**Hand-over note: rolling kitchen island for patio and kitchen**

The customer sells garden furniture and wants a kitchen island cart for people who cook on the patio and roll the work back indoors. They expect to sell 3,000 a year. Our factory cost, packed, should stay under 130 euros. It ships flat, and the buyer puts it together with a screwdriver.

**Use**
- The working surface is at least 800 x 400 mm, clear of obstacles, and 900 to 940 mm high to match kitchen counters. It must wipe clean.
- Closed up, with everything that sticks out, the cart parks in a space 1,200 mm long and 600 mm deep.
- Two people lift it over a step, so 35 kg empty at most.
- One person rolls it loaded. It must then stand still for chopping, and nothing may swing or slide open on the way.

**What goes in it**
- Oil bottles up to 350 mm tall and 90 mm across, and spice jars up to 120 mm tall. They should be at the cook's hand during work, and covered and held in when the cart is moved.
- Pans 250 mm across, behind a door.
- The customer's baskets, 300 wide, 350 deep and 300 mm high, on two open levels.
- Utensils 300 mm long, in a drawer.
- Towels on a rail at one end. People will tug on it: allow 100 N.

**Loads**
- Worktop: 100 kg, without breaking or tipping.
- Each shelf 15 kg, bottles and jars 10 kg together, drawer 5 kg.
- A 300 N shove along the loaded cart at worktop height, brakes on, must not loosen it.

**Surroundings**
It stands outdoors through the season, in sun and showers, and indoors in winter. Doors and drawers must not jam in wet weather. The colour is grey, to match their patio range.

**Design reasoning**

## What the loads and the weather ask

The worst vertical case is 1,000 N on one spot of the top, midway between supports or out on an edge. The worst sideways case is 300 N along the cart at the top. Wet weather matters as much: I allow solid wood 3% of swelling across the grain, so a 65 mm board grows 2 mm and a 430 mm wide one 13 mm. Wide solid panels are therefore out, and every moving front needs a real gap.

The 35 kg limit and the cost aim both push towards thin boards in light frames.

## Where the bottles go

The jars must be near the cook, yet covered and held in on the move. That decides the layout.

| Choice | Taken | Rejected, and why |
|---|---|---|
| Bottles and jars | Rack under an overhang of the top, hinged at the rear left corner | Open rack fixed on the end: jars face the rain and can fall out. Pull-out rack: it comes forward into the cook's standing place |
| Walls | 22 x 35 mm posts and rails round 9 mm boards, about 1.9 kg each | 18 mm plywood: 792 x 430 x 18 mm is 4.2 kg, and two walls use up all the mass margin |
| Worktop | 0.5 mm stainless skin on 9 mm plywood and battens | Solid 36 mm plywood core: 10.8 kg against 4.7 kg, which takes the cart past its limit |
| Drawer | Ball-bearing slides | Wooden runners: they bind when the box swells |
| Standing still | Four braked swivel castors | Two wheels and two legs: to roll it, one person lifts about half of 900 N, the cart's own 300 N and some 600 N of contents |

From left to right the cart has the rack, a drawer over a cupboard, an open bay with two levels, and the towel bar. The body is 750 x 430 mm and the top 935 x 480 mm. A castor pedal can turn 56 mm out beyond the body, front and rear, so the depth in use is 542 mm. A body more than 58 mm deeper would not fit the parking space.

## A rack that rolls on its own wheel

The rack is 430 wide, 146 deep and 808 mm high. Shut, its open face lies against the left wall, touching the front post and 4.5 mm off the rear one, so the wall closes it. The top overhangs the body by 170 mm and covers the rack with 19.5 mm to spare. The rack passes 7 mm under the top's edge.

Loaded, it weighs about 150 N. Hung on hinges alone and swung out, that weight would help to tip the cart, so the rack has a fifth castor. This one has no brake, so it is always free to follow the arc. Two cranked stainless hinges keep the rack upright. It swings about 183 degrees, until it meets the back of the cupboard. Halfway, it faces the cook about 430 mm behind the body's front, within arm's reach.

Two swing hooks hold it shut. A pull on the rack runs across each hook's horn towards its rivet and cannot turn it out. Steel rods of 8 mm keep the jars in.

The space over the rack's floor is 436 mm high, so a 350 mm bottle lifts over its rod. The two shelves above have about 160 mm.

## Keeping the frame square

Three frames carry the top. Across the cart, they are stiff in themselves. Along it, a 6 mm plywood panel glued into the cupboard's back does the bracing. A 300 N shove puts 300 x 792 / 340 = 700 N along each side of that back, or 233 N on each of three screws.

With 1,000 N at the middle of the end frame's top rail, the stress is 1,000 x 360 / 4 / (22 x 35² / 6) = 20 N/mm². With 1,000 N at the middle of the overhang's end, the two 60 x 27 mm battens see 1,000 x 170 / (2 x 60 x 27² / 6) = 12 N/mm². Structural spruce is rated at 24 N/mm² when dry, and is weaker wet. At the overhang's corner one batten could take nearly all of it, and would see 1,000 x 170 / (60 x 27² / 6) = 23 N/mm² without help from the core and skin, where a 22 mm one would see 35 N/mm². That is close to the rating, so that place needs a test on wet wood, and thicker battens if it fails.

## Fronts that still open when wet

- **Boards:** they are tongued together with 2 mm seams and never glued along their edges. Where they are glued, it is by a dab at the middle of each end.
- **Drawer front:** it is 134.5 mm high and can grow 4 mm. It has 5 mm above it.
- **Drawer box:** it hangs 3 mm above the wood below and 8 mm below the cleats above.
- **Slides:** they are set at their widest side space, 13.5 mm.
- **Rack floor and shelves:** they are 4 mm narrower than the rack's sides, and their screws sit in slots.

The drawer travels 254 mm to a latch. Door and drawer are each held by a 20 N magnetic catch.

## Materials and processes at 3,000 a year

| Pieces | Material | Process | What it asks of the shape |
|---|---|---|---|
| Posts, rails, stiles, rack floor and rack shelves | Spruce | Sawn from planed strip, grooved and tenoned on the router, bored | Few sections; mortises with the cutter's round ends |
| Wall and door boards | Spruce | Sawn, edges moulded, some bored | One joint profile for all |
| Deck, body shelves, core, panels | Exterior plywood | Panel saw, bored; open shelf notched on the router | Stock thicknesses of 6, 9 and 22 mm |
| Drawer box | Spruce, plywood bottom | Sawn, grooved, bored | Grooves 6 mm deep in 15 mm sides |
| Towel bar, guard rods | Spruce | Sawn from dowel, towel bar bored | Blind sockets with play |
| Top skin | Stainless 304 | Laser-cut, hemmed and folded on the brake, corners welded, polished, passivated | Inside radius of one thickness; notched corners |
| Retaining rods | Stainless 304 | Sawn from bright bar, polished | Straight, stock diameter |

The wood is painted grey and sealed piece by piece, apart from the glued joints. A pressing tool for the top would have to be paid off over 3,000 pieces a year; the brake needs no special tool.

**Bought parts:** castors, slides, hinges, swing hooks, catches, bow handles, dowels and screws, all catalogue items.

## Built upside down on its own top

1. The frames, back, door, rack sides and rack back are made up round their boards and panels. The skin is bonded to its core, and two cleats are screwed underneath. The drawer box, the open shelf with its rails and the base with its lippings are glued up too.
2. Lay the top face down. Screw on the left wall, then the back, front rail and divider.
3. Add the open shelf, the guard rods and the end frame that traps them, then the towel rail.
4. Set the base on six dowels. Its screws and those of the castors are driven from above.
5. Turn the cart over and fit the cupboard shelf.
6. Build and hang the rack. Hang the door on loose-pin hinges, whose leaves are already screwed on.
7. Fit the hooks, screw the slides, front and handle to the drawer box and push it in past its latches.

## Check against the brief

| Target | Verdict |
|---|---|
| Surface 800 x 400, height 900 to 940 mm, wipes clean | Met: 935 x 480, at 925.5 mm, in one stainless sheet |
| Parks in 1,200 x 600 mm | Met: 1,037 x 542 mm without feet, pedals turned out; feet may reach 85 mm beyond the body, front and rear |
| 35 kg | Open until the feet are designed: the estimate is 30.8 kg, which leaves 4.2 kg for the feet; to be weighed |
| Bottles 350 x 90 mm, jars 120 mm | Met: lifted over the rods they need 350 + 76 of 436 mm and 120 + 35 of 161 mm; 106 mm behind the rods |
| Pans 250 mm | Met: 283 mm at the narrowest, between the shelf's cleats |
| Baskets 300 wide, 350 deep, 300 mm high | Met: 344 mm wide, 383 mm high, 407 mm to the guard rod |
| Utensils 300 mm | Met: 330 mm inside |
| Worktop 100 kg, no breaking | To be tested wet; the end frame's rail and the overhang's corner are within the dry rating only. The body's castors take (900 - 150 + 1,000) / 4 = 438 N each on average, and the nearest ones far more with the load at an edge: castors rated for that have to be chosen |
| Worktop 100 kg, no tipping | **Missed** at the edges |
| Shelves, rack and drawer loads | To be tested; the open shelf's rail sees 9 N/mm² |
| Towel rail 100 N | Strength to be tested; 100 x 368 / 4 / 728 = 13 N/mm² in the bar. A tug across the cart is **missed**: empty, it tips at 302 x 158 / 826 = 58 N. Feet 85 mm out raise this to 302 x (215 + 85) / 826 = 110 N at best; an open drawer and the gap under the feet lower it, so test it with both |
| 300 N shove | To be tested; the worst base screw sees about 590 N and should hold 900 N. With the rack swung back, a shove to the left is **missed**: to stay down, the cart's balance must lie 300 x 925 / 900 = 308 mm from the left wheels, and even the body's middle is only 285 mm away. The feet must catch this |
| One person rolls it loaded; stands still; stays shut when rolled | To be tested |
| No jamming when wet; weathering | Gaps allow 3%; to be tested |
| Flat pack, screwdriver, grey | Flat and grey: met, though the drawer box comes glued, 95 mm high, in a bulkier pack. Screwdriver alone: met, as every glued unit comes made up, and the front rail's two dowels stay dry, trapped by the posts |
| 130 euros | Not costed, which must be done before release, packing included; served by spruce, the thin skin, few sections and catalogue hardware |

**What I can't accept**
- **Tipping:** the left overhang must stay free for the rack, so no body castor can stand under it. With the rack swung right back, I estimate that the empty cart tips under about 200 N on the left edge. On the open drawer, which moves the balance 16 mm forward, it takes 302 x 142 / 311 = 138 N. A push across the braked, empty cart at the top tips it at 302 x 158 / 925 = 52 N. A clear warning not to lean or climb on it goes on the cart and in its instructions. The body also needs feet just off the floor, below the rack too but clear of its castor's path, that keep it up under 1,000 N on any edge, a child on the drawer, the 100 N tug across and the 300 N shove along; a step may catch them.

**Other weak spots**
- **Uneven paving:** five wheels cannot all bear on it, and 50 mm wheels catch in wide joints. I have yet to ask the customer what paving to expect; wide joints call for larger wheels.
- **Door stop:** the open door stops on a hook's rivet, close to its hinges. Forcing it dents the stile, so it needs a stop farther out.
- **Gaps:** there is 5 mm above and below the door and above the drawer, wider than at their sides.
- **Water:** the seams are not sealed, so driven rain gets in. Unless the customer agrees to that, they need seals that let the boards move.

**Open point**
- The model that follows still lacks the feet. How far they reach on each side, how they clear the rack's castor and how they are fixed have to be worked out, and this holds up its release.

design.py (build123d, millimetres) builds the pieces and their assembly, and ends with product, the parts list, where each made piece names the folder of its shop programs. Its other words: bodies: what moves as one, the first standing still; joins: how the copies of a body hold; joints: a tree, each at 0 in the pose drawn; holds_by: the pair that keeps a setting, or hand, or load; stops: copies that meet at the end of a range; rolls: how it runs on the floor; order: each copy with the way it comes from, and how far; show: about six seconds of the product at work; along: threaded on before the wire is fixed; carries: the load of its use; yearly: how many are made in a year; spec: the ratings, loads, sizes and flows of such a product. Part 1 of 2:

FILE: design.py
"""Kitchen island cart: a spice rack that swings out, a drawer over a cupboard and an open bay, under a stainless top."""
from collections import defaultdict, namedtuple
from math import atan, degrees

from build123d import *


# Timber and joints
FRAME_W, POST_T, FRAME_T, EASE = 35, 22, 18, 1.5  # 22 x 35 in the body, 18 x 35 in door and rack; eased edges
GROOVE_D, FIT, PLAY, END_PLAY = 10, 0.2, 0.5, 0.8  # grooves and stub tenons; play beside a panel or between sealed faces, and on a sawn length
BOARD_T, BOARD_PITCH, SEAM, BEVEL = 9, 67, 2, 0.5  # out of doors the boards can swell 3% into their seams; walls and door have one profile
TONGUE_T, TONGUE_L = 3, 7
PLY_T = 6
BOARD_W = BOARD_PITCH - SEAM

# Body
BODY_W, BODY_D, CASTOR_H, DECK_T, POST_L, OPENING = 750, 430, 75, 22, 792, 340
LIP_T = 6
DECK_Z = CASTOR_H + DECK_T
TOP_Z, MID_Z, MID_Y = DECK_Z + POST_L, DECK_Z + POST_L / 2, BODY_D / 2
LEFT_X, DIVIDER_X, END_X = POST_T / 2, 1.5 * POST_T + OPENING, BODY_W - POST_T / 2
CUPBOARD_X, BAY_X, BAY_W = (LEFT_X + DIVIDER_X) / 2, (DIVIDER_X + END_X) / 2, END_X - DIVIDER_X - POST_T
SPAN = BODY_D - 2 * FRAME_W  # between front and rear posts
RAIL_L, WALL_BOARD_L = SPAN + 2 * GROOVE_D, POST_L - 2 * (FRAME_W - GROOVE_D) - END_PLAY
LOW_RAIL_Z, HIGH_RAIL_Z, FRONT_RAIL_Z = DECK_Z + FRAME_W / 2, TOP_Z - FRAME_W / 2, 737
WALL_EDGE_W = (RAIL_L - 4 * BOARD_PITCH) / 2 - SEAM
BACK_STILE_W = 45
BACK_RAIL_L = OPENING - 2 * (BACK_STILE_W - GROOVE_D)
RECESS = (POST_T - BOARD_T) / 2  # of a wall's boards behind its posts
DOWEL_D, DOWEL_L, DOWEL_Y, DOWEL_Z, DOWEL_PITCH = 6, 25, 10, 732, 200  # they carry the front rail, and place the frames on the deck
CLEAT_Z, INNER_SHELF_D = 400, 388
SHELF_Z, SHELF_T, SHELF_RAIL_T, NOTCH_R = 506, 9, 15, 3.5
BEARER_Z = SHELF_Z - SHELF_T - SHELF_RAIL_T / 2
GUARD_D, GUARD_Y, GUARD_RISE = 18, 416, 121
SOCKET_DEPTH = 8
BRACKET_L, BRACKET_W, BRACKET_Y, TOWEL_Z, TOWEL_D = 117, 62, 22, 826, 20
TOWEL_X, TOWEL_SPAN = BODY_W + BRACKET_L - BRACKET_W / 2, BODY_D - 2 * BRACKET_Y - FRAME_T

# Top
TOP_W, TOP_D, OVERHANG, SKIRT = 935, 480, 170, 35
SKIN_T, SKIN_R, HEM_L, CORE_T, BATTEN_W, BATTEN_T = 0.5, 0.5, 4, 9, 60, 27
FOLD_R = SKIN_R + SKIN_T
TOP_X, SKIN_Z = TOP_W / 2 - OVERHANG, TOP_Z + BATTEN_T + CORE_T
CORE_W, CORE_D = (size - 2 * (2 * FOLD_R + PLAY) for size in (TOP_W, TOP_D))  # between the hems

# Door
DOOR_GAP, DOOR_END_GAP, DOOR_STILE_W = 3.5, 5, 38
DOOR_W, DOOR_H = OPENING - 2 * DOOR_GAP, FRONT_RAIL_Z - POST_T / 2 - DECK_Z - 2 * DOOR_END_GAP
DOOR_Z, DOOR_RAIL_L = DECK_Z + DOOR_END_GAP + DOOR_H / 2, DOOR_W - 2 * (DOOR_STILE_W - GROOVE_D)
DOOR_BOARD_L = DOOR_H - 2 * (FRAME_W - GROOVE_D) - END_PLAY
DOOR_EDGE_W = (DOOR_RAIL_L - 3 * BOARD_PITCH) / 2 - SEAM

# Drawer
DRAWER_GAP, SILL_Z = 1.5, FRONT_RAIL_Z + POST_T / 2
HEAD_GAP = 5  # the front swells upward
DRAWER_W, DRAWER_H = OPENING - 2 * DRAWER_GAP, TOP_Z - SILL_Z - DRAWER_GAP - HEAD_GAP
DRAWER_Z = SILL_Z + DRAWER_GAP + DRAWER_H / 2
SLIDE_L, SLIDE_H, TRAVEL, SLIDE_PITCH = 350, 35, 254, 128  # side-mounted ball slides of the 35 x 12.7 size, holes on the 32 mm system
SLIDE_T, SLIDE_FLOAT = 13.5, 0.8  # they run in 12.7 to 13.5 of side space: the widest leaves the wood room to swell
SLIDE_WEB, RACE_T, RACE_H, BAR_H, LATCH_L, LATCH_W, SLIDE_INSET, SLIDE_Z = 1.5, 9, 30, 24, 20, 6, 20, 768
RUNNER_L, RUNNER_H = SPAN - END_PLAY, 60
BOX_L, BOX_H, BOX_T, BOX_GAP, BOX_GROOVE_D, BOTTOM_Z = 360, 95, 15, 3, 6, 761  # the box hangs clear of all wood, and can swell
BOX_W = OPENING - 2 * (FRAME_T - RECESS + SLIDE_T)
BOX_Y, BOX_Z = FRAME_T + BOX_L / 2, SILL_Z + BOX_GAP + BOX_H / 2

# Spice rack
RACK_W, RACK_H, SIDE_D = BODY_D, 808, 128
RACK_SHELF_T, RACK_SHELF_ZS, HOUSING_D = 15, (537, 713), 2
SWELL, SLOT_W, SLOT_SINK, SLOT_RUN = 4, 5, 8, 3  # floor and shelves have room to swell, and their screws move in slots
RACK_BOARD_W = 75  # leaves room to swell in the stiles' grooves
ROD_D, ROD_ZS = 8, (165, 575, 751)
RACK_Z, RACK_INSIDE = CASTOR_H + RACK_H / 2, RACK_W - 2 * FRAME_T
RACK_SHELF_L, RACK_SHELF_W = RACK_INSIDE + 2 * HOUSING_D, SIDE_D - SWELL
RACK_STILE_L, RACK_RAIL_L = RACK_H - 2 * (FRAME_W - GROOVE_D), RACK_W - 2 * (FRAME_W - GROOVE_D)

# Screws
PILOT, CLEARANCE = {2.5: 1.7, 3: 2, 4: 2.6}, {2.5: 2.8, 3: 3.4, 4: 4.5}
RAIL_INSET, LIP_INSET, BOARD_INSET, RUNNER_SCREW_Z, BACK_PITCH, FIXING_PITCH = 15, 25, 33, 735, 257, 270
STAGGER = 3  # off the middle, where screws cross or an edge is near
RACK_BACK_PITCH, DRAWER_FRONT_PITCH = 330, 200
RACK_SCREW_PITCH, FLOOR_SCREW_Y = SIDE_D - FRAME_W, (FRAME_T - FRAME_W) / 2  # at the middles of the stiles, and of the floor

# Hardware
Hinge = namedtuple("Hinge", "length reach leaf gap knuckle pin holes line")  # gap: between the timbers when shut; line: from axis to holes
RACK_HINGE, DOOR_HINGE = Hinge(50, 22, 2, 4.5, 7, 3.5, 35, 15), Hinge(50, 20, 1.5, DOOR_GAP, 5, 2.5, 35, 12)
RACK_AXIS, DOOR_AXIS = Vector(-RACK_HINGE.gap / 2, BODY_D + 3), Vector(POST_T + DOOR_GAP / 2, -DOOR_HINGE.knuckle / 2)
RACK_LEAF_FACE, DOOR_LEAF_FACE = (h.gap / 2 - h.leaf for h in (RACK_HINGE, DOOR_HINGE))
CRANK = RACK_AXIS.Y - RACK_W + FRAME_T  # from the hinge's axis to the inside of the rack
RACK_HINGE_PITCH, DOOR_HINGE_PITCH = 584, 472
RACK_OPEN, RACK_SWING = 93.5, 182.3
RACK_SHUT, RACK_WIDE = RACK_OPEN + degrees(atan(RACK_HINGE.gap / RACK_AXIS.Y)), RACK_OPEN - RACK_SWING
DOOR_SWING, PEDAL_SWING = 169.5, 13.5  # until they meet the lower hook's rivet and the tyre
HOOK_BACK, HOOK_SWING = -232, 95  # a hook goes round until it meets its keeper from below, or latches from above
HOOK_ZS, HORN_R, HOOK_T, HOOK_LIFT = (260, 739), 22, 2, 3
PLATE_L, PLATE_W, PLATE_T, PLATE_HOLES, HOOK_RIVET_D, HOOK_HEAD_H = 41, 11, 1.2, 30, 4, 2
KEEPER_D, KEEPER_H, EYE_D = 7, 7.5, 5
CATCH_L, CATCH_D, CATCH_H, CATCH_FLANGE, CATCH_INSET, CATCH_X, STRIKE_L = 46, 15, 14, 2, 5, 290, 36
HANDLE_HOLES, HANDLE_END_R, HANDLE_WAIST, HANDLE_FOOT_R, DRAFT, DOOR_HANDLE_Z = 112, 7.5, 8, 6.5, 2, 568
HANDLE_CROWN, HANDLE_ARCH = ((0, 22), (30, 21), (50, 17.5), (66, 9)), ((0, 16.5), (30, 15.5), (50, 12), (66, 4))
HANDLE_THREAD, HANDLE_TAP_DEPTH, HANDLE_GRIP = 4, 9, 7  # M4
HANDLE_SCREW_L, DRAWER_HANDLE_SCREW_L = FRAME_T + HANDLE_GRIP, FRAME_T + BOX_T + HANDLE_GRIP
WHEEL_D, WHEEL_W, HUB_D, AXLE_D, TRAIL, FORK_W, CROWN_D, CROWN_Z = 50, 20, 33, 6, 25, 28, 46, 66
CASTOR_X, CASTOR_Y, CASTOR_PLATE, RACK_CASTOR_TURN = 65, 32, (70, 50, 2.5), -70
CASTOR_HOLES, KING_PIN_D, CROWN_T = (54, 37), 10, 3
PEDAL_REACH, RIVET_XS, RIVET_Z, RIVET_D = 88, (33, 47), 53, 3  # the pedal turns on the outer rivet
PEDAL_RIBS, AXLE_AF, AXLE_HEAD_H = ((74, 58), (80, 57.5)), 10, 4

X, Y, Z = Vector(1, 0, 0), Vector(0, 1, 0), Vector(0, 0, 1)
ABOVE, BELOW = (Align.CENTER, Align.CENTER, Align.MIN), (Align.CENTER, Align.CENTER, Align.MAX)


# ---------------------------------------------------------------- where the pieces lie
def lay(x, y, z, edge=Y, face=Z):
    """A place: the piece's origin, and the ways that its edge (+Y) and its face (+Z) look."""
    return Location(Plane((x, y, z), x_dir=edge.cross(face), z_dir=face))


def row(middle, pitch, count=2):
    return [middle + (k - (count - 1) / 2) * pitch for k in range(count)]


def ends(length, inset, count=2):
    """A row that stops this far short of both ends."""
    return row(0, (length - 2 * inset) / (count - 1), count)


def grid(*axes):
    """Points from an x, a y and a z, each a number or a list."""
    xs, ys, zs = (a if isinstance(a, (list, tuple)) else [a] for a in axes)
    return [(x, y, z) for x in xs for y in ys for z in zs]


def facing(middle, apart):
    """Two places that face each other, each with the sign of the way to the other."""
    return list(zip(row(middle, apart), (1, -1)))


def boarding(place, count, edge_w):
    """Places of the grooved edge board, the full boards and the tongued edge board. They stand in the lower groove."""
    first, last = row(0, count * BOARD_PITCH + SEAM + edge_w)
    return [Pos(Z=-END_PLAY / 2) * place * Pos(Y=y) for y in (first, *row(0, BOARD_PITCH, count), last)]


WALLS, POST_YS = facing(CUPBOARD_X, DIVIDER_X - LEFT_X), facing(MID_Y, BODY_D - FRAME_W)
FRAMES = WALLS + [(END_X, -1)]
ON_BOARDS = (BOARD_T + FRAME_W) / 2  # from a wall's middle to that of a strip on its boards
LEFT_POSTS, DIVIDER_POSTS, END_POSTS = ([lay(x, y, MID_Z, s * X, t * Y) for y, t in POST_YS] for x, s in FRAMES)
LOW_RAILS = [lay(x, MID_Y, LOW_RAIL_Z, Z, s * X) for x, s in WALLS]
HIGH_RAILS = [lay(x, MID_Y, HIGH_RAIL_Z, -Z, s * X) for x, s in WALLS]
END_RAILS = [lay(END_X, MID_Y, z, Z, X) for z in (LOW_RAIL_Z, MID_Z, HIGH_RAIL_Z)]
BACK_Y = BODY_D - FRAME_T / 2
BACK_STILES = [lay(x, BACK_Y, MID_Z, s * X, Y) for x, s in facing(CUPBOARD_X, OPENING - BACK_STILE_W)]
BACK_RAILS = [lay(CUPBOARD_X, BACK_Y, z, s * Z, Y) for z, s in facing(MID_Z, POST_L - FRAME_W)]
WALL_BOARDS = [boarding(lay(x, MID_Y, MID_Z, Y, -s * X), 4, WALL_EDGE_W) for x, s in WALLS]
FRONT_RAIL = [lay(CUPBOARD_X, FRAME_W / 2, FRONT_RAIL_Z)]
DOWELS = [lay(x, DOWEL_Y, DOWEL_Z, Y, X) for x in row(CUPBOARD_X, OPENING)]
BASE_DOWELS = [[Pos(x + s * STAGGER, y, DECK_Z) for y in row(MID_Y, DOWEL_PITCH)] for x, s in FRAMES]
RUNNERS = [lay(x + s * ON_BOARDS, FRAME_W + RUNNER_L / 2, SILL_Z - POST_T + RUNNER_H / 2, s * X) for x, s in WALLS]
SLIDES = [lay(x + s * (BOARD_T / 2 + FRAME_T), SLIDE_INSET + SLIDE_L / 2, SLIDE_Z, s * Z, s * X) for x, s in WALLS]
KICKERS = [lay(x + s * POST_T, MID_Y, HIGH_RAIL_Z, Z, s * X) for x, s in WALLS]
CLEATS = [lay(x + s * ON_BOARDS, MID_Y, CLEAT_Z, s * X) for x, s in WALLS]
INNER_SHELF = [lay(CUPBOARD_X, MID_Y, CLEAT_Z + (POST_T + SHELF_T) / 2, X)]
DECK = [lay(BODY_W / 2, MID_Y, DECK_Z - DECK_T / 2)]
LONG_LIPS = [lay(BODY_W / 2, y, DECK_Z - DECK_T / 2, s * Y) for y, s in facing(MID_Y, BODY_D - LIP_T)]
SHORT_LIPS = [lay(x, MID_Y, DECK_Z - DECK_T / 2, s * X) for x, s in facing(BODY_W / 2, BODY_W - LIP_T)]
SHELF = [lay(BAY_X - RECESS / 2, MID_Y, SHELF_Z - SHELF_T / 2, -X)]
SHELF_RAILS = [lay(BAY_X, y, BEARER_Z, s * Y, s * Z) for y, s in POST_YS]
BEARERS = [lay(x, MID_Y, BEARER_Z, X) for x in (DIVIDER_X + ON_BOARDS, END_X - (POST_T + FRAME_W) / 2)]
GUARD_RODS = [lay(BAY_X, GUARD_Y, z + GUARD_RISE) for z in (DECK_Z, SHELF_Z)]
TOWEL_BAR = [lay(TOWEL_X, MID_Y, TOWEL_Z, X)]
BRACKETS = [lay(BODY_W + BRACKET_L / 2, y, TOWEL_Z, -s * Z, s * Y) for y, s in facing(MID_Y, TOWEL_SPAN + FRAME_T)]
CORE = [lay(TOP_X, MID_Y, SKIN_Z - CORE_T / 2)]
LONG_BATTENS = [lay(TOP_X, y, TOP_Z + BATTEN_T / 2, -s * Z, s * Y) for y, s in facing(MID_Y, CORE_D - BATTEN_W)]
TOP_SCREW_XS, TOP_END_XS = (LEFT_X + POST_T, DIVIDER_X - POST_T, END_X), row(TOP_X, CORE_W - FRAME_W)
BATTEN_XS = [TOP_END_XS[0]] + [x - s * (TOP_END_XS[1] - END_X) for x, (_, s) in zip(TOP_SCREW_XS, FRAMES)]  # at the free end and on each frame
CROSS_BATTENS = [lay(x, MID_Y, TOP_Z + BATTEN_T / 2, X if x > CUPBOARD_X else -X) for x in BATTEN_XS]

DOOR_STILES = [lay(x, FRAME_T / 2, DOOR_Z, s * X, Y) for x, s in facing(CUPBOARD_X, DOOR_W - DOOR_STILE_W)]
DOOR_RAILS = [lay(CUPBOARD_X, FRAME_T / 2, z, s * Z, Y) for z, s in facing(DOOR_Z, DOOR_H - FRAME_W)]
DOOR_BOARDS = boarding(lay(CUPBOARD_X, FRAME_T / 2, DOOR_Z, X, -Y), 3, DOOR_EDGE_W)
DOOR_HINGES = [Pos(DOOR_AXIS + Z * z) for z in row(DOOR_Z, DOOR_HINGE_PITCH)]
CATCH_SITES = ((CATCH_X, FRONT_RAIL_Z - POST_T / 2, DOOR_END_GAP), (CUPBOARD_X, TOP_Z, HEAD_GAP))  # over door and drawer
CATCHES = [Pos(x, FRAME_T + PLATE_T + CATCH_D / 2, z) for x, z, gap in CATCH_SITES]
STRIKES = [lay(x, FRAME_T, z - gap - CATCH_H / 2, -Z, Y) for x, z, gap in CATCH_SITES]
HANDLES = [lay(CUPBOARD_X, 0, DRAWER_Z, Z, -Y), lay(DOOR_STILES[1].position.X, 0, DOOR_HANDLE_Z, X, -Y)]
HOOKS = [lay(LEFT_X, 0, z, Z, -Y) for z in HOOK_ZS]
DRAWER_FRONT = [lay(CUPBOARD_X, FRAME_T / 2, DRAWER_Z, Z, Y)]
DRAWER_SIDES = [lay(x, BOX_Y, BOX_Z, Z, s * X) for x, s in facing(CUPBOARD_X, BOX_W - BOX_T)]
INNER_FRONT, DRAWER_BACK = ([lay(CUPBOARD_X, y, BOX_Z, Z, s * Y)] for y, s in facing(BOX_Y, BOX_L - BOX_T))

# The rack's own frame: x from its free side to its hinge side, y from its open face to its back
RACK_TURN = Rot(Z=90 - RACK_OPEN)
RACK = Pos(RACK_AXIS) * RACK_TURN * Pos(-RACK_AXIS.Y, RACK_HINGE.gap / 2)
SIDES, STILE_YS, RACK_ENDS = facing(RACK_W / 2, RACK_W - FRAME_T), facing(SIDE_D / 2, RACK_SCREW_PITCH), facing(RACK_Z, RACK_H - FRAME_W)
RACK_STILES = [RACK * lay(x, y, RACK_Z, t * Y, s * X) for x, s in SIDES for y, t in STILE_YS]
RACK_LOW_RAILS, RACK_HIGH_RAILS = ([RACK * lay(x, SIDE_D / 2, z, t * Z, s * X) for x, s in SIDES] for z, t in RACK_ENDS)
RACK_BOARDS = [RACK * lay(x, SIDE_D / 2, RACK_Z - END_PLAY / 2, Y, X) for x, s in SIDES]
RACK_BACK_Y = SIDE_D + FRAME_T / 2
RACK_BACK_STILES = [RACK * lay(x, RACK_BACK_Y, RACK_Z, s * X, Y) for x, s in facing(RACK_W / 2, RACK_W - FRAME_W)]
RACK_BACK_RAILS = [RACK * lay(RACK_W / 2, RACK_BACK_Y, z, s * Z, Y) for z, s in RACK_ENDS]
RACK_FLOOR = [RACK * lay(RACK_W / 2, SIDE_D / 2, CASTOR_H + FRAME_T / 2)]
RACK_SHELVES = [RACK * lay(RACK_W / 2, SIDE_D / 2, z) for z in RACK_SHELF_ZS]
RODS = [RACK * lay(RACK_W / 2, FRAME_W / 2, z) for z in ROD_ZS]
KEEPERS = [RACK * lay(0, HORN_R - LEFT_X, z, Z, -X) for z in HOOK_ZS]
POST_LEAVES = [Pos(RACK_AXIS + Z * z) for z in row(MID_Z, RACK_HINGE_PITCH)]
CRANKED_LEAVES = [at * RACK_TURN for at in POST_LEAVES]

# Castors: the origin is on the floor under the swivel, and the wheel trails toward +X
CASTORS = [Pos(x, y) * Rot(Z=180) for x in (CASTOR_X, BODY_W - CASTOR_X) for y in (CASTOR_Y, BODY_D - CASTOR_Y)]
CASTORS += [RACK * Pos(RACK_W / 2, SIDE_D / 2)]
FORKS = CASTORS[:4] + [CASTORS[4] * Rot(Z=RACK_CASTOR_TURN)]
WHEELS = [at * lay(TRAIL, 0, WHEEL_D / 2, -Z, Y) for at in FORKS]
RIVETS = [at * lay(x, 0, RIVET_Z, -Z, Y) for at in FORKS[:4] for x in RIVET_XS]

# ---------------------------------------------------------------- where the screws go
Screw = namedtuple("Screw", "name d length at")
SCREWS = defaultdict(list)  # the places of each size


def screws(d, length, places, side, x, y, z):
    """Countersunk screws with their heads at x, y, z on that side of a piece, in each of its places."""
    made = []
    for at in (place * Location(Plane(point, z_dir=side)) for place in places for point in grid(x, y, z)):
        SCREWS[d, length].append(at)
        made.append(Screw(f"Screw {d}x{length}-{len(SCREWS[d, length])}", d, length, at))
    return made


LEFT_SCREWS, DIVIDER_SCREWS, END_SCREWS = (screws(4, 60, posts, -Z, ends(POST_L, RAIL_INSET, n), 0, -FRAME_W / 2)
                                           for posts, n in ((LEFT_POSTS, 2), (DIVIDER_POSTS, 2), (END_POSTS, 3)))

RUNNER_SCREWS = [screws(4, 30, [at], -Y, ends(RUNNER_L, BOARD_INSET), -FRAME_W / 2 - BOARD_T, RUNNER_SCREW_Z - at.position.Z) for at in RUNNERS]
KICKER_SCREWS = [screws(4, 40, [at], -Z, row(0, FIXING_PITCH), RAIL_INSET - FRAME_W / 2, -POST_T / 2) for at in HIGH_RAILS]
BACK_SCREWS = [screws(4, 50, [at], -Y, row(0, BACK_PITCH, 3), -BACK_STILE_W / 2 - POST_T, 0) for at in BACK_STILES]
FRONT_RAIL_SCREWS = screws(4, 60, FRONT_RAIL, -Y, ends(OPENING, RAIL_INSET), -FRAME_W / 2, 0)
LONG_LIP_SCREWS = screws(4, 30, LONG_LIPS, -Y, ends(BODY_W, LIP_INSET), -LIP_T / 2, -STAGGER)

SHORT_LIP_SCREWS = screws(4, 30, SHORT_LIPS, -Y, ends(BODY_D, LIP_INSET), -LIP_T / 2, STAGGER)
SHELF_SCREWS = screws(4, 60, SHELF_RAILS, -Y, ends(BAY_W, FRAME_W / 2), -FRAME_W / 2, 0)
BRACKET_SCREWS = screws(4, 50, BRACKETS, -X, -BRACKET_L / 2 - POST_T, row(0, BRACKET_W / 2), 0)
TOWEL_SCREWS = screws(4, 40, BRACKETS, -Z, (BRACKET_L - BRACKET_W) / 2, 0, -FRAME_T / 2)
RACK_SCREWS = [screws(4, 50, RACK_FLOOR + RACK_SHELVES, s * X, s * RACK_W / 2, row(0, RACK_SCREW_PITCH), 0) for s in (-1, 1)]
RACK_RAIL_SCREWS = screws(4, 60, RACK_BACK_STILES, -Y, ends(RACK_H, RAIL_INSET), -FRAME_W / 2, 0)
RACK_TOP_SCREWS = [screws(4, 60, [at], -Y, ends(SIDE_D, RAIL_INSET), -FRAME_W / 2, 0) for at in RACK_HIGH_RAILS]
HOOK_SCREWS, KEEPER_SCREWS = (screws(2.5, 12, places, Z, 0, row(0, PLATE_HOLES), PLATE_T) for places in (HOOKS, KEEPERS))
RACK_HINGE_SCREWS = screws(4, 20, POST_LEAVES, -X, RACK_LEAF_FACE, -RACK_HINGE.line, row(0, RACK_HINGE.holes))
CRANK_SCREWS = screws(4, 20, CRANKED_LEAVES, -Y, FRAME_T / 2 - CRANK, RACK_LEAF_FACE, 0)
CRANK_SCREWS += screws(4, 16, CRANKED_LEAVES, -X, -CRANK - RACK_HINGE.leaf, RACK_HINGE.line, row(0, RACK_HINGE.holes))
# Under, behind and inside the cart
BASE_SCREWS = [screws(4, 40, [Pos()], -Z, x + s * STAGGER, row(MID_Y, FIXING_PITCH / 2, 3), CASTOR_H) for x, s in FRAMES]
TOP_SCREWS = screws(4, 60, [Pos()], -Z, TOP_SCREW_XS, row(MID_Y, SPAN / 2), TOP_Z - FRAME_W)
LEFT_BEARER_SCREWS = screws(4, 30, BEARERS[:1], -Y, ends(SPAN, BOARD_INSET), -FRAME_W / 2 - BOARD_T, 0)
RIGHT_BEARER_SCREWS = screws(4, 50, BEARERS[1:], Y, row(0, FIXING_PITCH), FRAME_W / 2 + POST_T, 0)
INNER_SHELF_SCREWS = screws(4, 25, CLEATS, Z, row(0, FIXING_PITCH), RECESS, POST_T / 2 + SHELF_T)
DOOR_RAIL_SCREWS = screws(4, 60, DOOR_STILES, -Y, ends(DOOR_H, RAIL_INSET), -DOOR_STILE_W / 2, 0)
CHANNEL_SCREWS = [screws(3, 16, [at], Y, row(0, SLIDE_PITCH, 3), FRAME_T + SLIDE_WEB - FRAME_W / 2, SLIDE_Z - at.position.Z) for at in RUNNERS]
BAR_SCREWS = screws(3, 12, DRAWER_SIDES, -Z, row(0, SLIDE_PITCH, 3), SLIDE_Z - BOX_Z, -BOX_T / 2 - SLIDE_WEB)
DRAWER_FRONT_SCREWS = screws(3, 30, INNER_FRONT, Z, row(0, DRAWER_FRONT_PITCH), 0, BOX_T / 2)
DRAWER_SCREWS = screws(3, 30, DRAWER_SIDES, -Z, ends(BOX_L, BOX_T / 2), row(0, BOX_H / 2), -BOX_T / 2)
RACK_BACK_SCREWS = screws(4, 40, RACK_BACK_STILES, Z, row(0, RACK_BACK_PITCH, 3), (FRAME_T - FRAME_W) / 2, FRAME_T / 2)
CASTOR_SCREWS, RACK_CASTOR_SCREWS = (screws(4, length, places, -Z, *(row(0, p) for p in CASTOR_HOLES), CASTOR_H - CASTOR_PLATE[2])
                                     for length, places in ((20, CASTORS[:4]), (16, CASTORS[4:])))
JAMB_SCREWS, DOOR_SCREWS = (screws(3, 16, DOOR_HINGES, s * X, -s * DOOR_LEAF_FACE, DOOR_HINGE.line, row(0, DOOR_HINGE.holes)) for s in (1, -1))
CATCH_SCREWS = [screws(2.5, 16, [at], -Z, ends(CATCH_L, CATCH_INSET), 0, -CATCH_FLANGE) for at in CATCHES]
STRIKE_SCREWS = [screws(2.5, 12, [at], Z, ends(STRIKE_L, CATCH_INSET), 0, PLATE_T) for at in STRIKES]
DRAWER_HANDLE_SCREWS, HANDLE_SCREWS = ([at * lay(x, 0, HANDLE_GRIP - length, -Y, -Z) for x in row(0, HANDLE_HOLES)]
                                       for at, length in zip(HANDLES, (DRAWER_HANDLE_SCREW_L, HANDLE_SCREW_L)))


# ---------------------------------------------------------------- features of the piece being built
def timber(length, width, thick, ease=EASE):
    """Planed stock about the origin, with its grain along X."""
    stock = Box(length, width, thick)
    if ease:
        fillet(stock.edges().filter_by(Axis.X), ease)


def cut(length, width, thick, x=0, y=0, z=0):
    """A groove, rebate or housing about each of these middles."""
    with Locations(*grid(x, y, z)):
        Box(length, width, thick, mode=Mode.SUBTRACT)


def groove(length, width, panel=BOARD_T):
    cut(length, GROOVE_D, panel + FIT, y=(width - GROOVE_D) / 2)


def tenons(length, thick, tenon=BOARD_T):
    cut(GROOVE_D, FRAME_W, thick, x=row(0, length - GROOVE_D), z=row(0, tenon + thick))


def mortises(xs, thick):
    with BuildSketch(Plane.XY.offset(thick / 2)) as s, Locations(*grid(xs, 0, 0)):
        SlotCenterToCenter(FRAME_W, BOARD_T + FIT)
    extrude(s.sketch, -GROOVE_D, mode=Mode.SUBTRACT)


def bore(piece, places, *sets):
    """Countersunk holes where the piece takes the heads of these screws, pilot holes where it takes their threads."""
    box = piece.part.bounding_box()
    for place in places:
        for screw in sum(sets, []):
            at = place.inverse() * screw.at
            within = [all(a < v < b for a, v, b in zip(box.min, (at * Pos(Z=-k)).position, box.max)) for k in range(1, screw.length, 2)]
            with Locations(at):
                if within[0] and piece.part.is_inside((at * Pos(Z=-1)).position):
                    CounterSinkHole(CLEARANCE[screw.d] / 2, screw.d, screw.length, 90)
                elif any(within):
                    Hole(PILOT[screw.d] / 2, screw.length + PLAY)


def slots(xs, y, rotation):
    """Countersunk slots through a side of the rack, from its outer face."""
    for width, depth, taper in ((SLOT_W, FRAME_T, 0), (SLOT_SINK, (SLOT_SINK - SLOT_W) / 2, 45)):
        with BuildSketch(Plane.XY.offset(-FRAME_T / 2)) as s, Locations(*grid(xs, y, 0)):
            SlotCenterToCenter(SLOT_RUN, width, rotation=rotation)
        extrude(s.sketch, depth, taper=taper, mode=Mode.SUBTRACT)


def sockets(place, rods, d, between):
    """Blind holes for the ends of rods that span this distance."""
    holes(place, [at * Rot(Y=90) for at in rods], d, between / 2 + SOCKET_DEPTH)


def holes(place, axes, d, depth=None):
    with Locations(*[place.inverse() * at for at in axes]):
        Hole(d / 2, depth)


def level(place, z):
    """Where the height z lies along an upright piece."""
    return (z - place.position.Z) * round(place.x_axis.direction.Z)


# ---------------------------------------------------------------- families of wooden pieces
def plain(length, width, thick, places=(), *sets, ease=EASE):
    """A sawn strip or panel, bored for its screws."""
    with BuildPart() as p:
        timber(length, width, thick, ease)
        bore(p, places, *sets)
    return p.part


def stile(length, width, places=(), *sets, panel=BOARD_T):
    """The member of a frame that runs through: its groove takes the panel and the tenons."""
    with BuildPart() as p:
        timber(length, width, FRAME_T)
        groove(length, width, panel)
        bore(p, places, *sets)
    return p.part


def rail(length, thick, places=(), *sets, panel=BOARD_T, grooved=True, dowels=()):
    """The member of a frame that has a stub tenon at each end."""
    with BuildPart() as p:
        timber(length, FRAME_W, thick)
        if grooved:
            groove(length, FRAME_W, panel)
        tenons(length, thick, panel)
        if dowels:
            holes(places[0], dowels, DOWEL_D, DOWEL_L / 2 + PLAY)
        bore(p, places, *sets)
    return p.part


def board(length, width, tongued=True, grooved=True):
    """Matchboard with a V seam on its face."""
    with BuildPart() as p:
        Box(length, width, BOARD_T)
        near, far = p.edges().filter_by(Axis.X).group_by(Axis.Z)[-1].sort_by(Axis.Y)
        chamfer([near] * tongued + [far] * grooved, BEVEL)
        if tongued:
            with Locations((0, -(width + TONGUE_L) / 2)):
                Box(length, TONGUE_L, TONGUE_T)
        if grooved:
            cut(length, TONGUE_L, TONGUE_T + PLAY, y=(width - TONGUE_L) / 2)
    return p.part


def wall_post(place, *sets, rods=(), dowels=()):
    with BuildPart() as p:
        timber(POST_L, POST_T, FRAME_W)
        cut(POST_L, BOARD_T + FIT, GROOVE_D, z=(FRAME_W - GROOVE_D) / 2)
        cut(POST_T + FIT, POST_T, GROOVE_D, level(place, CLEAT_Z + FIT / 2), POST_T / 2, (FRAME_W - GROOVE_D) / 2)  # for the shelf cleat
        if rods:
            sockets(place, rods, GUARD_D, BAY_W)
        if dowels:
            holes(place, dowels, DOWEL_D, DOWEL_L / 2 + PLAY)
        bore(p, [place], *sets)
    return p.part


def end_post(place, rods=()):
    """The round ends of its mortises show beside the rails."""
    with BuildPart() as p:
        timber(POST_L, POST_T, FRAME_W)
        mortises(ends(POST_L, FRAME_W / 2, 3), FRAME_W)
        if rods:
            sockets(place, rods, GUARD_D, BAY_W)
        bore(p, [place], END_SCREWS, BRACKET_SCREWS)
    return p.part


def rack_stile(place, *sets, rods=()):
    shelves = [level(place, z) for z in RACK_SHELF_ZS]
    with BuildPart() as p:
        timber(RACK_STILE_L, FRAME_W, FRAME_T)
        groove(RACK_STILE_L, FRAME_W)
        tenons(RACK_STILE_L, FRAME_T)
        cut(RACK_SHELF_T + FIT, FRAME_W, HOUSING_D, x=shelves, z=(FRAME_T - HOUSING_D) / 2)
        slots(shelves, 0, 90)
        if rods:
            sockets(place, rods, ROD_D + FIT, RACK_INSIDE)
        bore(p, [place], *RACK_TOP_SCREWS, *sets)
    return p.part


def lipping(length, places, fixings):
    with BuildPart() as p:
        with BuildSketch():
            Trapezoid(length, LIP_T, 45)
        extrude(amount=DECK_T / 2, both=True)
        bore(p, places[:1], fixings)
    return p.part


def rod(d, between, play=END_PLAY, places=(), fixings=()):
    with BuildPart() as p:
        Cylinder(d / 2, between + 2 * SOCKET_DEPTH - play, rotation=(0, 90, 0))
        bore(p, places, fixings)
    return p.part


# ---------------------------------------------------------------- base, walls and open bay
def make_base_deck():
    with BuildPart() as p:
        Box(BODY_W - 2 * LIP_T, BODY_D - 2 * LIP_T, DECK_T)
        holes(DECK[0], sum(BASE_DOWELS, []), DOWEL_D, DOWEL_L / 2 + PLAY)
        bore(p, DECK, LONG_LIP_SCREWS, SHORT_LIP_SCREWS, CASTOR_SCREWS, *BASE_SCREWS)
    return p.part


def make_long_lipping():
    return lipping(BODY_W, LONG_LIPS, LONG_LIP_SCREWS)


def make_short_lipping():
    return lipping(BODY_D, SHORT_LIPS, SHORT_LIP_SCREWS)


def make_left_front_post():
    return wall_post(LEFT_POSTS[0], LEFT_SCREWS, HOOK_SCREWS, JAMB_SCREWS, dowels=DOWELS[:1])


def make_left_rear_post():
    return wall_post(LEFT_POSTS[1], LEFT_SCREWS, BACK_SCREWS[0], RACK_HINGE_SCREWS)


def make_divider_front_post():
    return wall_post(DIVIDER_POSTS[0], DIVIDER_SCREWS, dowels=DOWELS[1:])


def make_divider_rear_post():
    return wall_post(DIVIDER_POSTS[1], DIVIDER_SCREWS, BACK_SCREWS[1], rods=GUARD_RODS)


def make_wall_bottom_rail():
    return rail(RAIL_L, POST_T, LOW_RAILS[:1], LEFT_SCREWS, BASE_SCREWS[0], dowels=BASE_DOWELS[0])


def make_wall_top_rail():
    return rail(RAIL_L, POST_T, HIGH_RAILS[:1], LEFT_SCREWS, KICKER_SCREWS[0])


def make_wall_board():
    return board(WALL_BOARD_L, BOARD_W)


def wall_edge_board(k, places, *sets):
    """The first (k = 0) or last (k = -1) board of a wall."""
    with BuildPart() as p:
        add(board(WALL_BOARD_L, WALL_EDGE_W, tongued=k != 0, grooved=k == 0))
        bore(p, [places[k]], *sets)
    return p.part


def make_left_first_board():
    return wall_edge_board(0, WALL_BOARDS[0], RUNNER_SCREWS[0])


def make_left_last_board():
    return wall_edge_board(-1, WALL_BOARDS[0], RUNNER_SCREWS[0])


def make_divider_first_board():
    return wall_edge_board(0, WALL_BOARDS[1], RUNNER_SCREWS[1], LEFT_BEARER_SCREWS)


def make_divider_last_board():
    return wall_edge_board(-1, WALL_BOARDS[1], RUNNER_SCREWS[1], LEFT_BEARER_SCREWS)


def make_back_panel():
    """Glued all round into its frame, it braces the cart lengthwise."""
    return plain(WALL_BOARD_L, BACK_RAIL_L - 2 * PLAY, PLY_T, ease=0)


def make_back_stile():
    return stile(POST_L, BACK_STILE_W, BACK_STILES[:1], BACK_SCREWS[0], panel=PLY_T)


def make_back_rail():
    return rail(BACK_RAIL_L, FRAME_T, panel=PLY_T)


def make_front_rail():
    with BuildPart() as p:
        timber(OPENING, FRAME_W, POST_T)
        holes(FRONT_RAIL[0], DOWELS, DOWEL_D, DOWEL_L / 2 + PLAY)
        bore(p, FRONT_RAIL, FRONT_RAIL_SCREWS, CATCH_SCREWS[0])
    return p.part


def make_runner():
    """Its upright carries a slide, and its foot takes the front rail's screw. Both ends are bored, so that it fits either wall."""
    with BuildPart() as p:
        timber(RUNNER_L, FRAME_W, RUNNER_H)
        cut(RUNNER_L, FRAME_W, RUNNER_H, y=FRAME_T, z=POST_T)
        bore(p, RUNNERS, RUNNER_SCREWS[0], CHANNEL_SCREWS[0], FRONT_RAIL_SCREWS)
    return p.part


def make_kicker():
    """A cleat under the top, to which a wall is screwed from outside. Its end stops the drawer front."""
    return plain(BODY_D - 2 * FRAME_T, FRAME_W, POST_T, KICKERS[:1], KICKER_SCREWS[0], TOP_SCREWS[:2])


def make_shelf_cleat():
    return plain(RAIL_L, FRAME_W, POST_T, CLEATS[:1], INNER_SHELF_SCREWS)


def make_cupboard_shelf():
    return plain(INNER_SHELF_D, OPENING - 2 * DOOR_GAP, SHELF_T, INNER_SHELF, INNER_SHELF_SCREWS, ease=0)


def make_end_front_post():
    return end_post(END_POSTS[0])


def make_end_rear_post():
    return end_post(END_POSTS[1], GUARD_RODS)

def make_end_bottom_rail():
    return rail(RAIL_L, POST_T, END_RAILS[:1], END_SCREWS, BASE_SCREWS[2], grooved=False, dowels=BASE_DOWELS[2])


def make_end_middle_rail():
    return rail(RAIL_L, POST_T, END_RAILS[1:2], END_SCREWS, RIGHT_BEARER_SCREWS, grooved=False)


def make_end_top_rail():
    return rail(RAIL_L, POST_T, END_RAILS[2:], END_SCREWS, TOP_SCREWS, grooved=False)


def make_open_shelf():
    with BuildPart() as p:
        with BuildSketch():
            Rectangle(BODY_D, BAY_W + RECESS)
            with Locations(*grid(row(0, BODY_D), (BAY_W + RECESS) / 2, 0)):  # notches for the divider's posts
                RectangleRounded(2 * (FRAME_W + NOTCH_R), 2 * RECESS, NOTCH_R, mode=Mode.SUBTRACT)
        extrude(amount=SHELF_T / 2, both=True)
    return p.part


def make_shelf_rail():
    return plain(BAY_W, FRAME_W, SHELF_RAIL_T, SHELF_RAILS[:1], SHELF_SCREWS)


def make_left_bearer():
    return plain(SPAN, FRAME_W, SHELF_RAIL_T, BEARERS[:1], SHELF_SCREWS, LEFT_BEARER_SCREWS)


def make_right_bearer():
    return plain(SPAN, FRAME_W, SHELF_RAIL_T, BEARERS[1:], SHELF_SCREWS, RIGHT_BEARER_SCREWS)


def make_guard_rod():
    return rod(GUARD_D - PLAY, BAY_W)


def make_towel_bar():
    return rod(TOWEL_D - PLAY, TOWEL_SPAN, 0, TOWEL_BAR, TOWEL_SCREWS)


def make_towel_bracket():
    with BuildPart() as p:
        with BuildSketch():
            with Locations(((BRACKET_L - BRACKET_W) / 2, 0)):
                Circle(BRACKET_W / 2)
                Rectangle(BRACKET_L - BRACKET_W / 2, BRACKET_W, align=(Align.MAX, Align.CENTER))
        extrude(amount=FRAME_T / 2, both=True)
        sockets(BRACKETS[0], TOWEL_BAR, TOWEL_D, TOWEL_SPAN)
        bore(p, BRACKETS[:1], BRACKET_SCREWS, TOWEL_SCREWS)
    return p.part


# ---------------------------------------------------------------- top
def make_top_skin():
    # One sheet folded down round the core and hemmed all round; its corners are welded shut and polished flush, and drawn without the weld
    with BuildPart() as p:
        for plane, across, along, hem in ((Plane.YZ, TOP_D, TOP_W, CORE_W), (Plane.XZ, TOP_W, TOP_D, CORE_D)):
            with BuildSketch(plane), Locations((0, FOLD_R - SKIRT)):
                RectangleRounded(across, 2 * (SKIRT - SKIN_R), FOLD_R)
                RectangleRounded(across - 2 * SKIN_T, 2 * (SKIRT - FOLD_R), SKIN_R, mode=Mode.SUBTRACT)
                Rectangle(across, 2 * SKIRT, align=(Align.CENTER, Align.MAX), mode=Mode.SUBTRACT)
            extrude(amount=along / 2 - FOLD_R, both=True)
            with BuildSketch(plane), Locations(*grid(ends(across, FOLD_R), FOLD_R - SKIRT, 0)):
                for r, mode in ((FOLD_R, Mode.ADD), (SKIN_R, Mode.SUBTRACT)):
                    Circle(r, mode=mode)
                    Rectangle(2 * r, HEM_L, align=(Align.CENTER, Align.MIN), mode=mode)
            extrude(amount=hem / 2, both=True)
        with Locations(*grid(row(0, TOP_W), row(0, TOP_D), 0)):  # corner reliefs, which let the brake's punch in between the end hems
            Box(TOP_W - CORE_W, 2 * FOLD_R, 2 * FOLD_R, mode=Mode.SUBTRACT)
    return p.part


def make_top_core():
    return plain(CORE_W, CORE_D, CORE_T, ease=0)


def make_long_batten():
    with BuildPart() as p:
        timber(CORE_W, BATTEN_T, BATTEN_W)
        mortises([x - TOP_X for x in BATTEN_XS], BATTEN_W)
        bore(p, LONG_BATTENS[:1], CATCH_SCREWS[1])
    return p.part


def make_cross_batten():
    return rail(CORE_D - 2 * (BATTEN_W - GROOVE_D), BATTEN_T, CROSS_BATTENS[-1:], TOP_SCREWS, grooved=False)


# ---------------------------------------------------------------- door and drawer
def make_door_hinge_stile():
    return stile(DOOR_H, DOOR_STILE_W, DOOR_STILES[:1], DOOR_RAIL_SCREWS, DOOR_SCREWS)


def make_door_handle_stile():
    with BuildPart() as p:
        add(stile(DOOR_H, DOOR_STILE_W, DOOR_STILES[1:], DOOR_RAIL_SCREWS))
        holes(DOOR_STILES[1], HANDLE_SCREWS, CLEARANCE[HANDLE_THREAD])
    return p.part


def make_door_bottom_rail():
    return rail(DOOR_RAIL_L, FRAME_T, DOOR_RAILS[:1], DOOR_RAIL_SCREWS)


def make_door_top_rail():
    return rail(DOOR_RAIL_L, FRAME_T, DOOR_RAILS[1:], DOOR_RAIL_SCREWS, STRIKE_SCREWS[0])


def make_door_board():
    return board(DOOR_BOARD_L, BOARD_W)


def make_door_first_board():
    return board(DOOR_BOARD_L, DOOR_EDGE_W, tongued=False)


def make_door_last_board():
    return board(DOOR_BOARD_L, DOOR_EDGE_W, grooved=False)


def make_drawer_front():
    with BuildPart() as p:
        timber(DRAWER_W, DRAWER_H, FRAME_T)
        holes(DRAWER_FRONT[0], DRAWER_HANDLE_SCREWS, CLEARANCE[HANDLE_THREAD])
        bore(p, DRAWER_FRONT, DRAWER_FRONT_SCREWS, STRIKE_SCREWS[1])
    return p.part


def drawer_wall(length, places, *sets, bolts=()):
    with BuildPart() as p:
        timber(length, BOX_H, BOX_T)
        cut(length, PLY_T + FIT, BOX_GROOVE_D, y=BOTTOM_Z - BOX_Z, z=(BOX_T - BOX_GROOVE_D) / 2)
        if bolts:
            holes(places[0], bolts, CLEARANCE[HANDLE_THREAD])
        bore(p, places[:1], DRAWER_SCREWS, *sets)
    return p.part


def make_drawer_side():
    return drawer_wall(BOX_L, DRAWER_SIDES, BAR_SCREWS)


def make_drawer_inner_front():
    return drawer_wall(BOX_W - 2 * BOX_T, INNER_FRONT, DRAWER_FRONT_SCREWS, bolts=DRAWER_HANDLE_SCREWS)


def make_drawer_back():
    return drawer_wall(BOX_W - 2 * BOX_T, DRAWER_BACK)


def make_drawer_bottom():
    less = 2 * (BOX_T - BOX_GROOVE_D + PLAY)
    return plain(BOX_L - less, BOX_W - less, PLY_T, ease=0)


# ---------------------------------------------------------------- spice rack
def make_rack_keeper_stile():
    return rack_stile(RACK_STILES[0], KEEPER_SCREWS, rods=RODS)


def make_rack_left_stile():
    return rack_stile(RACK_STILES[1], RACK_BACK_SCREWS)


def make_rack_hinge_stile():
    return rack_stile(RACK_STILES[2], CRANK_SCREWS, rods=RODS)


def make_rack_right_stile():
    return rack_stile(RACK_STILES[3], RACK_BACK_SCREWS)


def make_rack_bottom_rail():
    """The floor, which stands on the castor, bears in its rebate."""
    with BuildPart() as p:
        add(stile(SIDE_D, FRAME_W))
        cut(SIDE_D, FRAME_T, HOUSING_D, y=FLOOR_SCREW_Y, z=(FRAME_T - HOUSING_D) / 2)
        slots(row(0, RACK_SCREW_PITCH), FLOOR_SCREW_Y, 0)
    return p.part


def make_rack_top_rail():
    return stile(SIDE_D, FRAME_W, RACK_HIGH_RAILS[:1], RACK_TOP_SCREWS[0])


def make_rack_side_board():
    return plain(RACK_STILE_L - END_PLAY, RACK_BOARD_W, BOARD_T, ease=0)


def make_rack_back_stile():
    return stile(RACK_H, FRAME_W, RACK_BACK_STILES[:1], RACK_BACK_SCREWS, RACK_RAIL_SCREWS, panel=PLY_T)


def make_rack_back_rail():
    return rail(RACK_RAIL_L, FRAME_T, RACK_BACK_RAILS[:1], RACK_RAIL_SCREWS, panel=PLY_T)


def make_rack_panel():
    return plain(RACK_STILE_L - END_PLAY, RACK_RAIL_L - 2 * PLAY, PLY_T, ease=0)


def make_rack_floor():
    return plain(RACK_SHELF_L, RACK_SHELF_W, FRAME_T, RACK_FLOOR, *RACK_SCREWS, RACK_CASTOR_SCREWS)


def make_rack_shelf():
    return plain(RACK_SHELF_L, RACK_SHELF_W, RACK_SHELF_T, RACK_SHELVES[:1], *RACK_SCREWS)


def make_retaining_rod():
    return rod(ROD_D, RACK_INSIDE)


# ---------------------------------------------------------------- bought hardware
def leaf(hinge, strips, gaps, place, fixings, pin=False):
    """A hinge leaf about its axis: flat strips (x0, x1, y0, y1), and a knuckle with gaps for the other leaf's fifths."""
    with BuildPart() as p:
        with BuildSketch():
            for x0, x1, y0, y1 in strips:
                with Locations((x0, y0)):
                    Rectangle(x1 - x0, y1 - y0, align=Align.MIN)
            Circle(hinge.knuckle / 2)
        extrude(amount=hinge.length / 2, both=True)
        with Locations(*grid(0, 0, row(0, 0.4 * hinge.length, gaps))):
            Cylinder(hinge.knuckle / 2 + FIT, hinge.length / 5 + FIT / 2, mode=Mode.SUBTRACT)
        if pin:
            Cylinder(hinge.pin / 2 - 0.05, hinge.length)
        else:
            Hole(hinge.pin / 2)
        bore(p, [place], fixings)
    return p.part


def make_post_leaf():
    h = RACK_HINGE
    return leaf(h, [(RACK_LEAF_FACE, h.gap / 2, -h.reach, 0)], 3, POST_LEAVES[0], RACK_HINGE_SCREWS, pin=True)


def make_cranked_leaf():
    h = RACK_HINGE
    strips = [(-CRANK, 0, RACK_LEAF_FACE, h.gap / 2), (-CRANK - h.leaf, -CRANK, RACK_LEAF_FACE, h.reach)]
    return leaf(h, strips, 2, CRANKED_LEAVES[0], CRANK_SCREWS)


def make_jamb_leaf():
    h = DOOR_HINGE
    return leaf(h, [(-h.gap / 2, -DOOR_LEAF_FACE, 0, h.reach)], 2, DOOR_HINGES[0], JAMB_SCREWS)


def make_door_leaf():
    h = DOOR_HINGE
    return leaf(h, [(DOOR_LEAF_FACE, h.gap / 2, 0, h.reach)], 3, DOOR_HINGES[0], DOOR_SCREWS)


def make_hinge_pin():
    with BuildPart() as p:
        Cylinder(DOOR_HINGE.pin / 2 - 0.02, DOOR_HINGE.length)
        with Locations((0, 0, DOOR_HINGE.length / 2)):
            Cylinder(DOOR_HINGE.knuckle / 2 - FIT, 1, align=ABOVE)
    return p.part


def make_slide_channel():
    # Its ball races are drawn solid
    with BuildPart() as p:
        Box(SLIDE_L, SLIDE_H, RACE_T + SLIDE_WEB, align=ABOVE)
        cut(SLIDE_L, RACE_H, RACE_T - SLIDE_WEB, z=(RACE_T + SLIDE_WEB) / 2)
        cut(SLIDE_L, BAR_H + 2 * PLAY, RACE_T, z=RACE_T)
        bore(p, SLIDES[:1], CHANNEL_SCREWS[0])
    return p.part


def make_slide_bar():
    with BuildPart() as p:
        with Locations((0, 0, (RACE_T + SLIDE_WEB + SLIDE_FLOAT) / 2)):
            Box(SLIDE_L, RACE_H - FIT, RACE_T - SLIDE_WEB - SLIDE_FLOAT - FIT)
        with Locations((0, 0, SLIDE_T)):
            Box(SLIDE_L, BAR_H, RACE_T, align=BELOW)
        cut(SLIDE_L, BAR_H - 2 * SLIDE_WEB, SLIDE_T, z=SLIDE_T / 2 - SLIDE_WEB)
        with Locations((LATCH_L + TRAVEL - SLIDE_L / 2, 0, SLIDE_T)):  # the lug that meets the latch
            Box(LATCH_W, LATCH_W, RACE_T, align=(Align.MIN, Align.CENTER, Align.MAX))
        bore(p, SLIDES[:1], BAR_SCREWS)
    return p.part


def make_slide_latch():
    # The sprung end stop in the channel's mouth: pressed aside, it lets the drawer in and out
    with BuildPart() as p, Locations((-SLIDE_L / 2, 0, SLIDE_WEB)):
        Box(LATCH_L, LATCH_W, LATCH_W, align=(Align.MIN, Align.CENTER, Align.MIN))
    return p.part

def handle_outline(half):
    """The handle's side view under a curve that is given from the middle outward."""
    points = [(-x, z) for x, z in half[:0:-1]] + list(half)
    with BuildSketch(Plane.XZ.offset(-2 * HANDLE_END_R)) as s:
        with BuildLine():
            Spline(points)
            Polyline(points[-1], (points[-1][0], -1), (points[0][0], -1), points[0])
        make_face()
    return s.sketch


def make_handle():
    """A waisted bow with spoon ends, on two round feet."""
    with BuildPart() as finger_room:
        extrude(handle_outline(HANDLE_ARCH), 4 * HANDLE_END_R, dir=-Y)
        with BuildSketch(), GridLocations(HANDLE_HOLES, 0, 2, 1):
            Circle(HANDLE_FOOT_R)
        extrude(amount=HANDLE_CROWN[0][1], taper=-DRAFT, mode=Mode.SUBTRACT)
    flare = HANDLE_END_R - HANDLE_WAIST / 2
    end = Vector(HANDLE_HOLES / 2, 0)
    a = end + Vector(0, HANDLE_END_R).rotate(Axis.Z, 2 * degrees(atan(flare / end.X)))  # the waist runs into the end here
    with BuildPart() as p:
        with BuildSketch():
            with BuildLine():
                for s in (1, -1):
                    ThreePointArc((s * a.X, -s * a.Y), (s * (end.X + HANDLE_END_R), 0), s * a)
                    ThreePointArc(s * a, (0, s * HANDLE_WAIST / 2), (-s * a.X, s * a.Y))
            make_face()
        extrude(amount=HANDLE_CROWN[0][1] + 1, taper=DRAFT / 2)
        extrude(handle_outline(HANDLE_CROWN), 4 * HANDLE_END_R, dir=-Y, mode=Mode.INTERSECT)
        fillet(p.faces().sort_by(Axis.Z)[-1].edges(), 2.5)
        add(finger_room, mode=Mode.SUBTRACT)
        with GridLocations(HANDLE_HOLES, 0, 2, 1):
            Hole(HANDLE_THREAD / 2, HANDLE_TAP_DEPTH)
    return p.part


def latch_plate():
    with BuildSketch() as s:
        SlotOverall(PLATE_L, PLATE_W, rotation=90)
    extrude(s.sketch, PLATE_T)
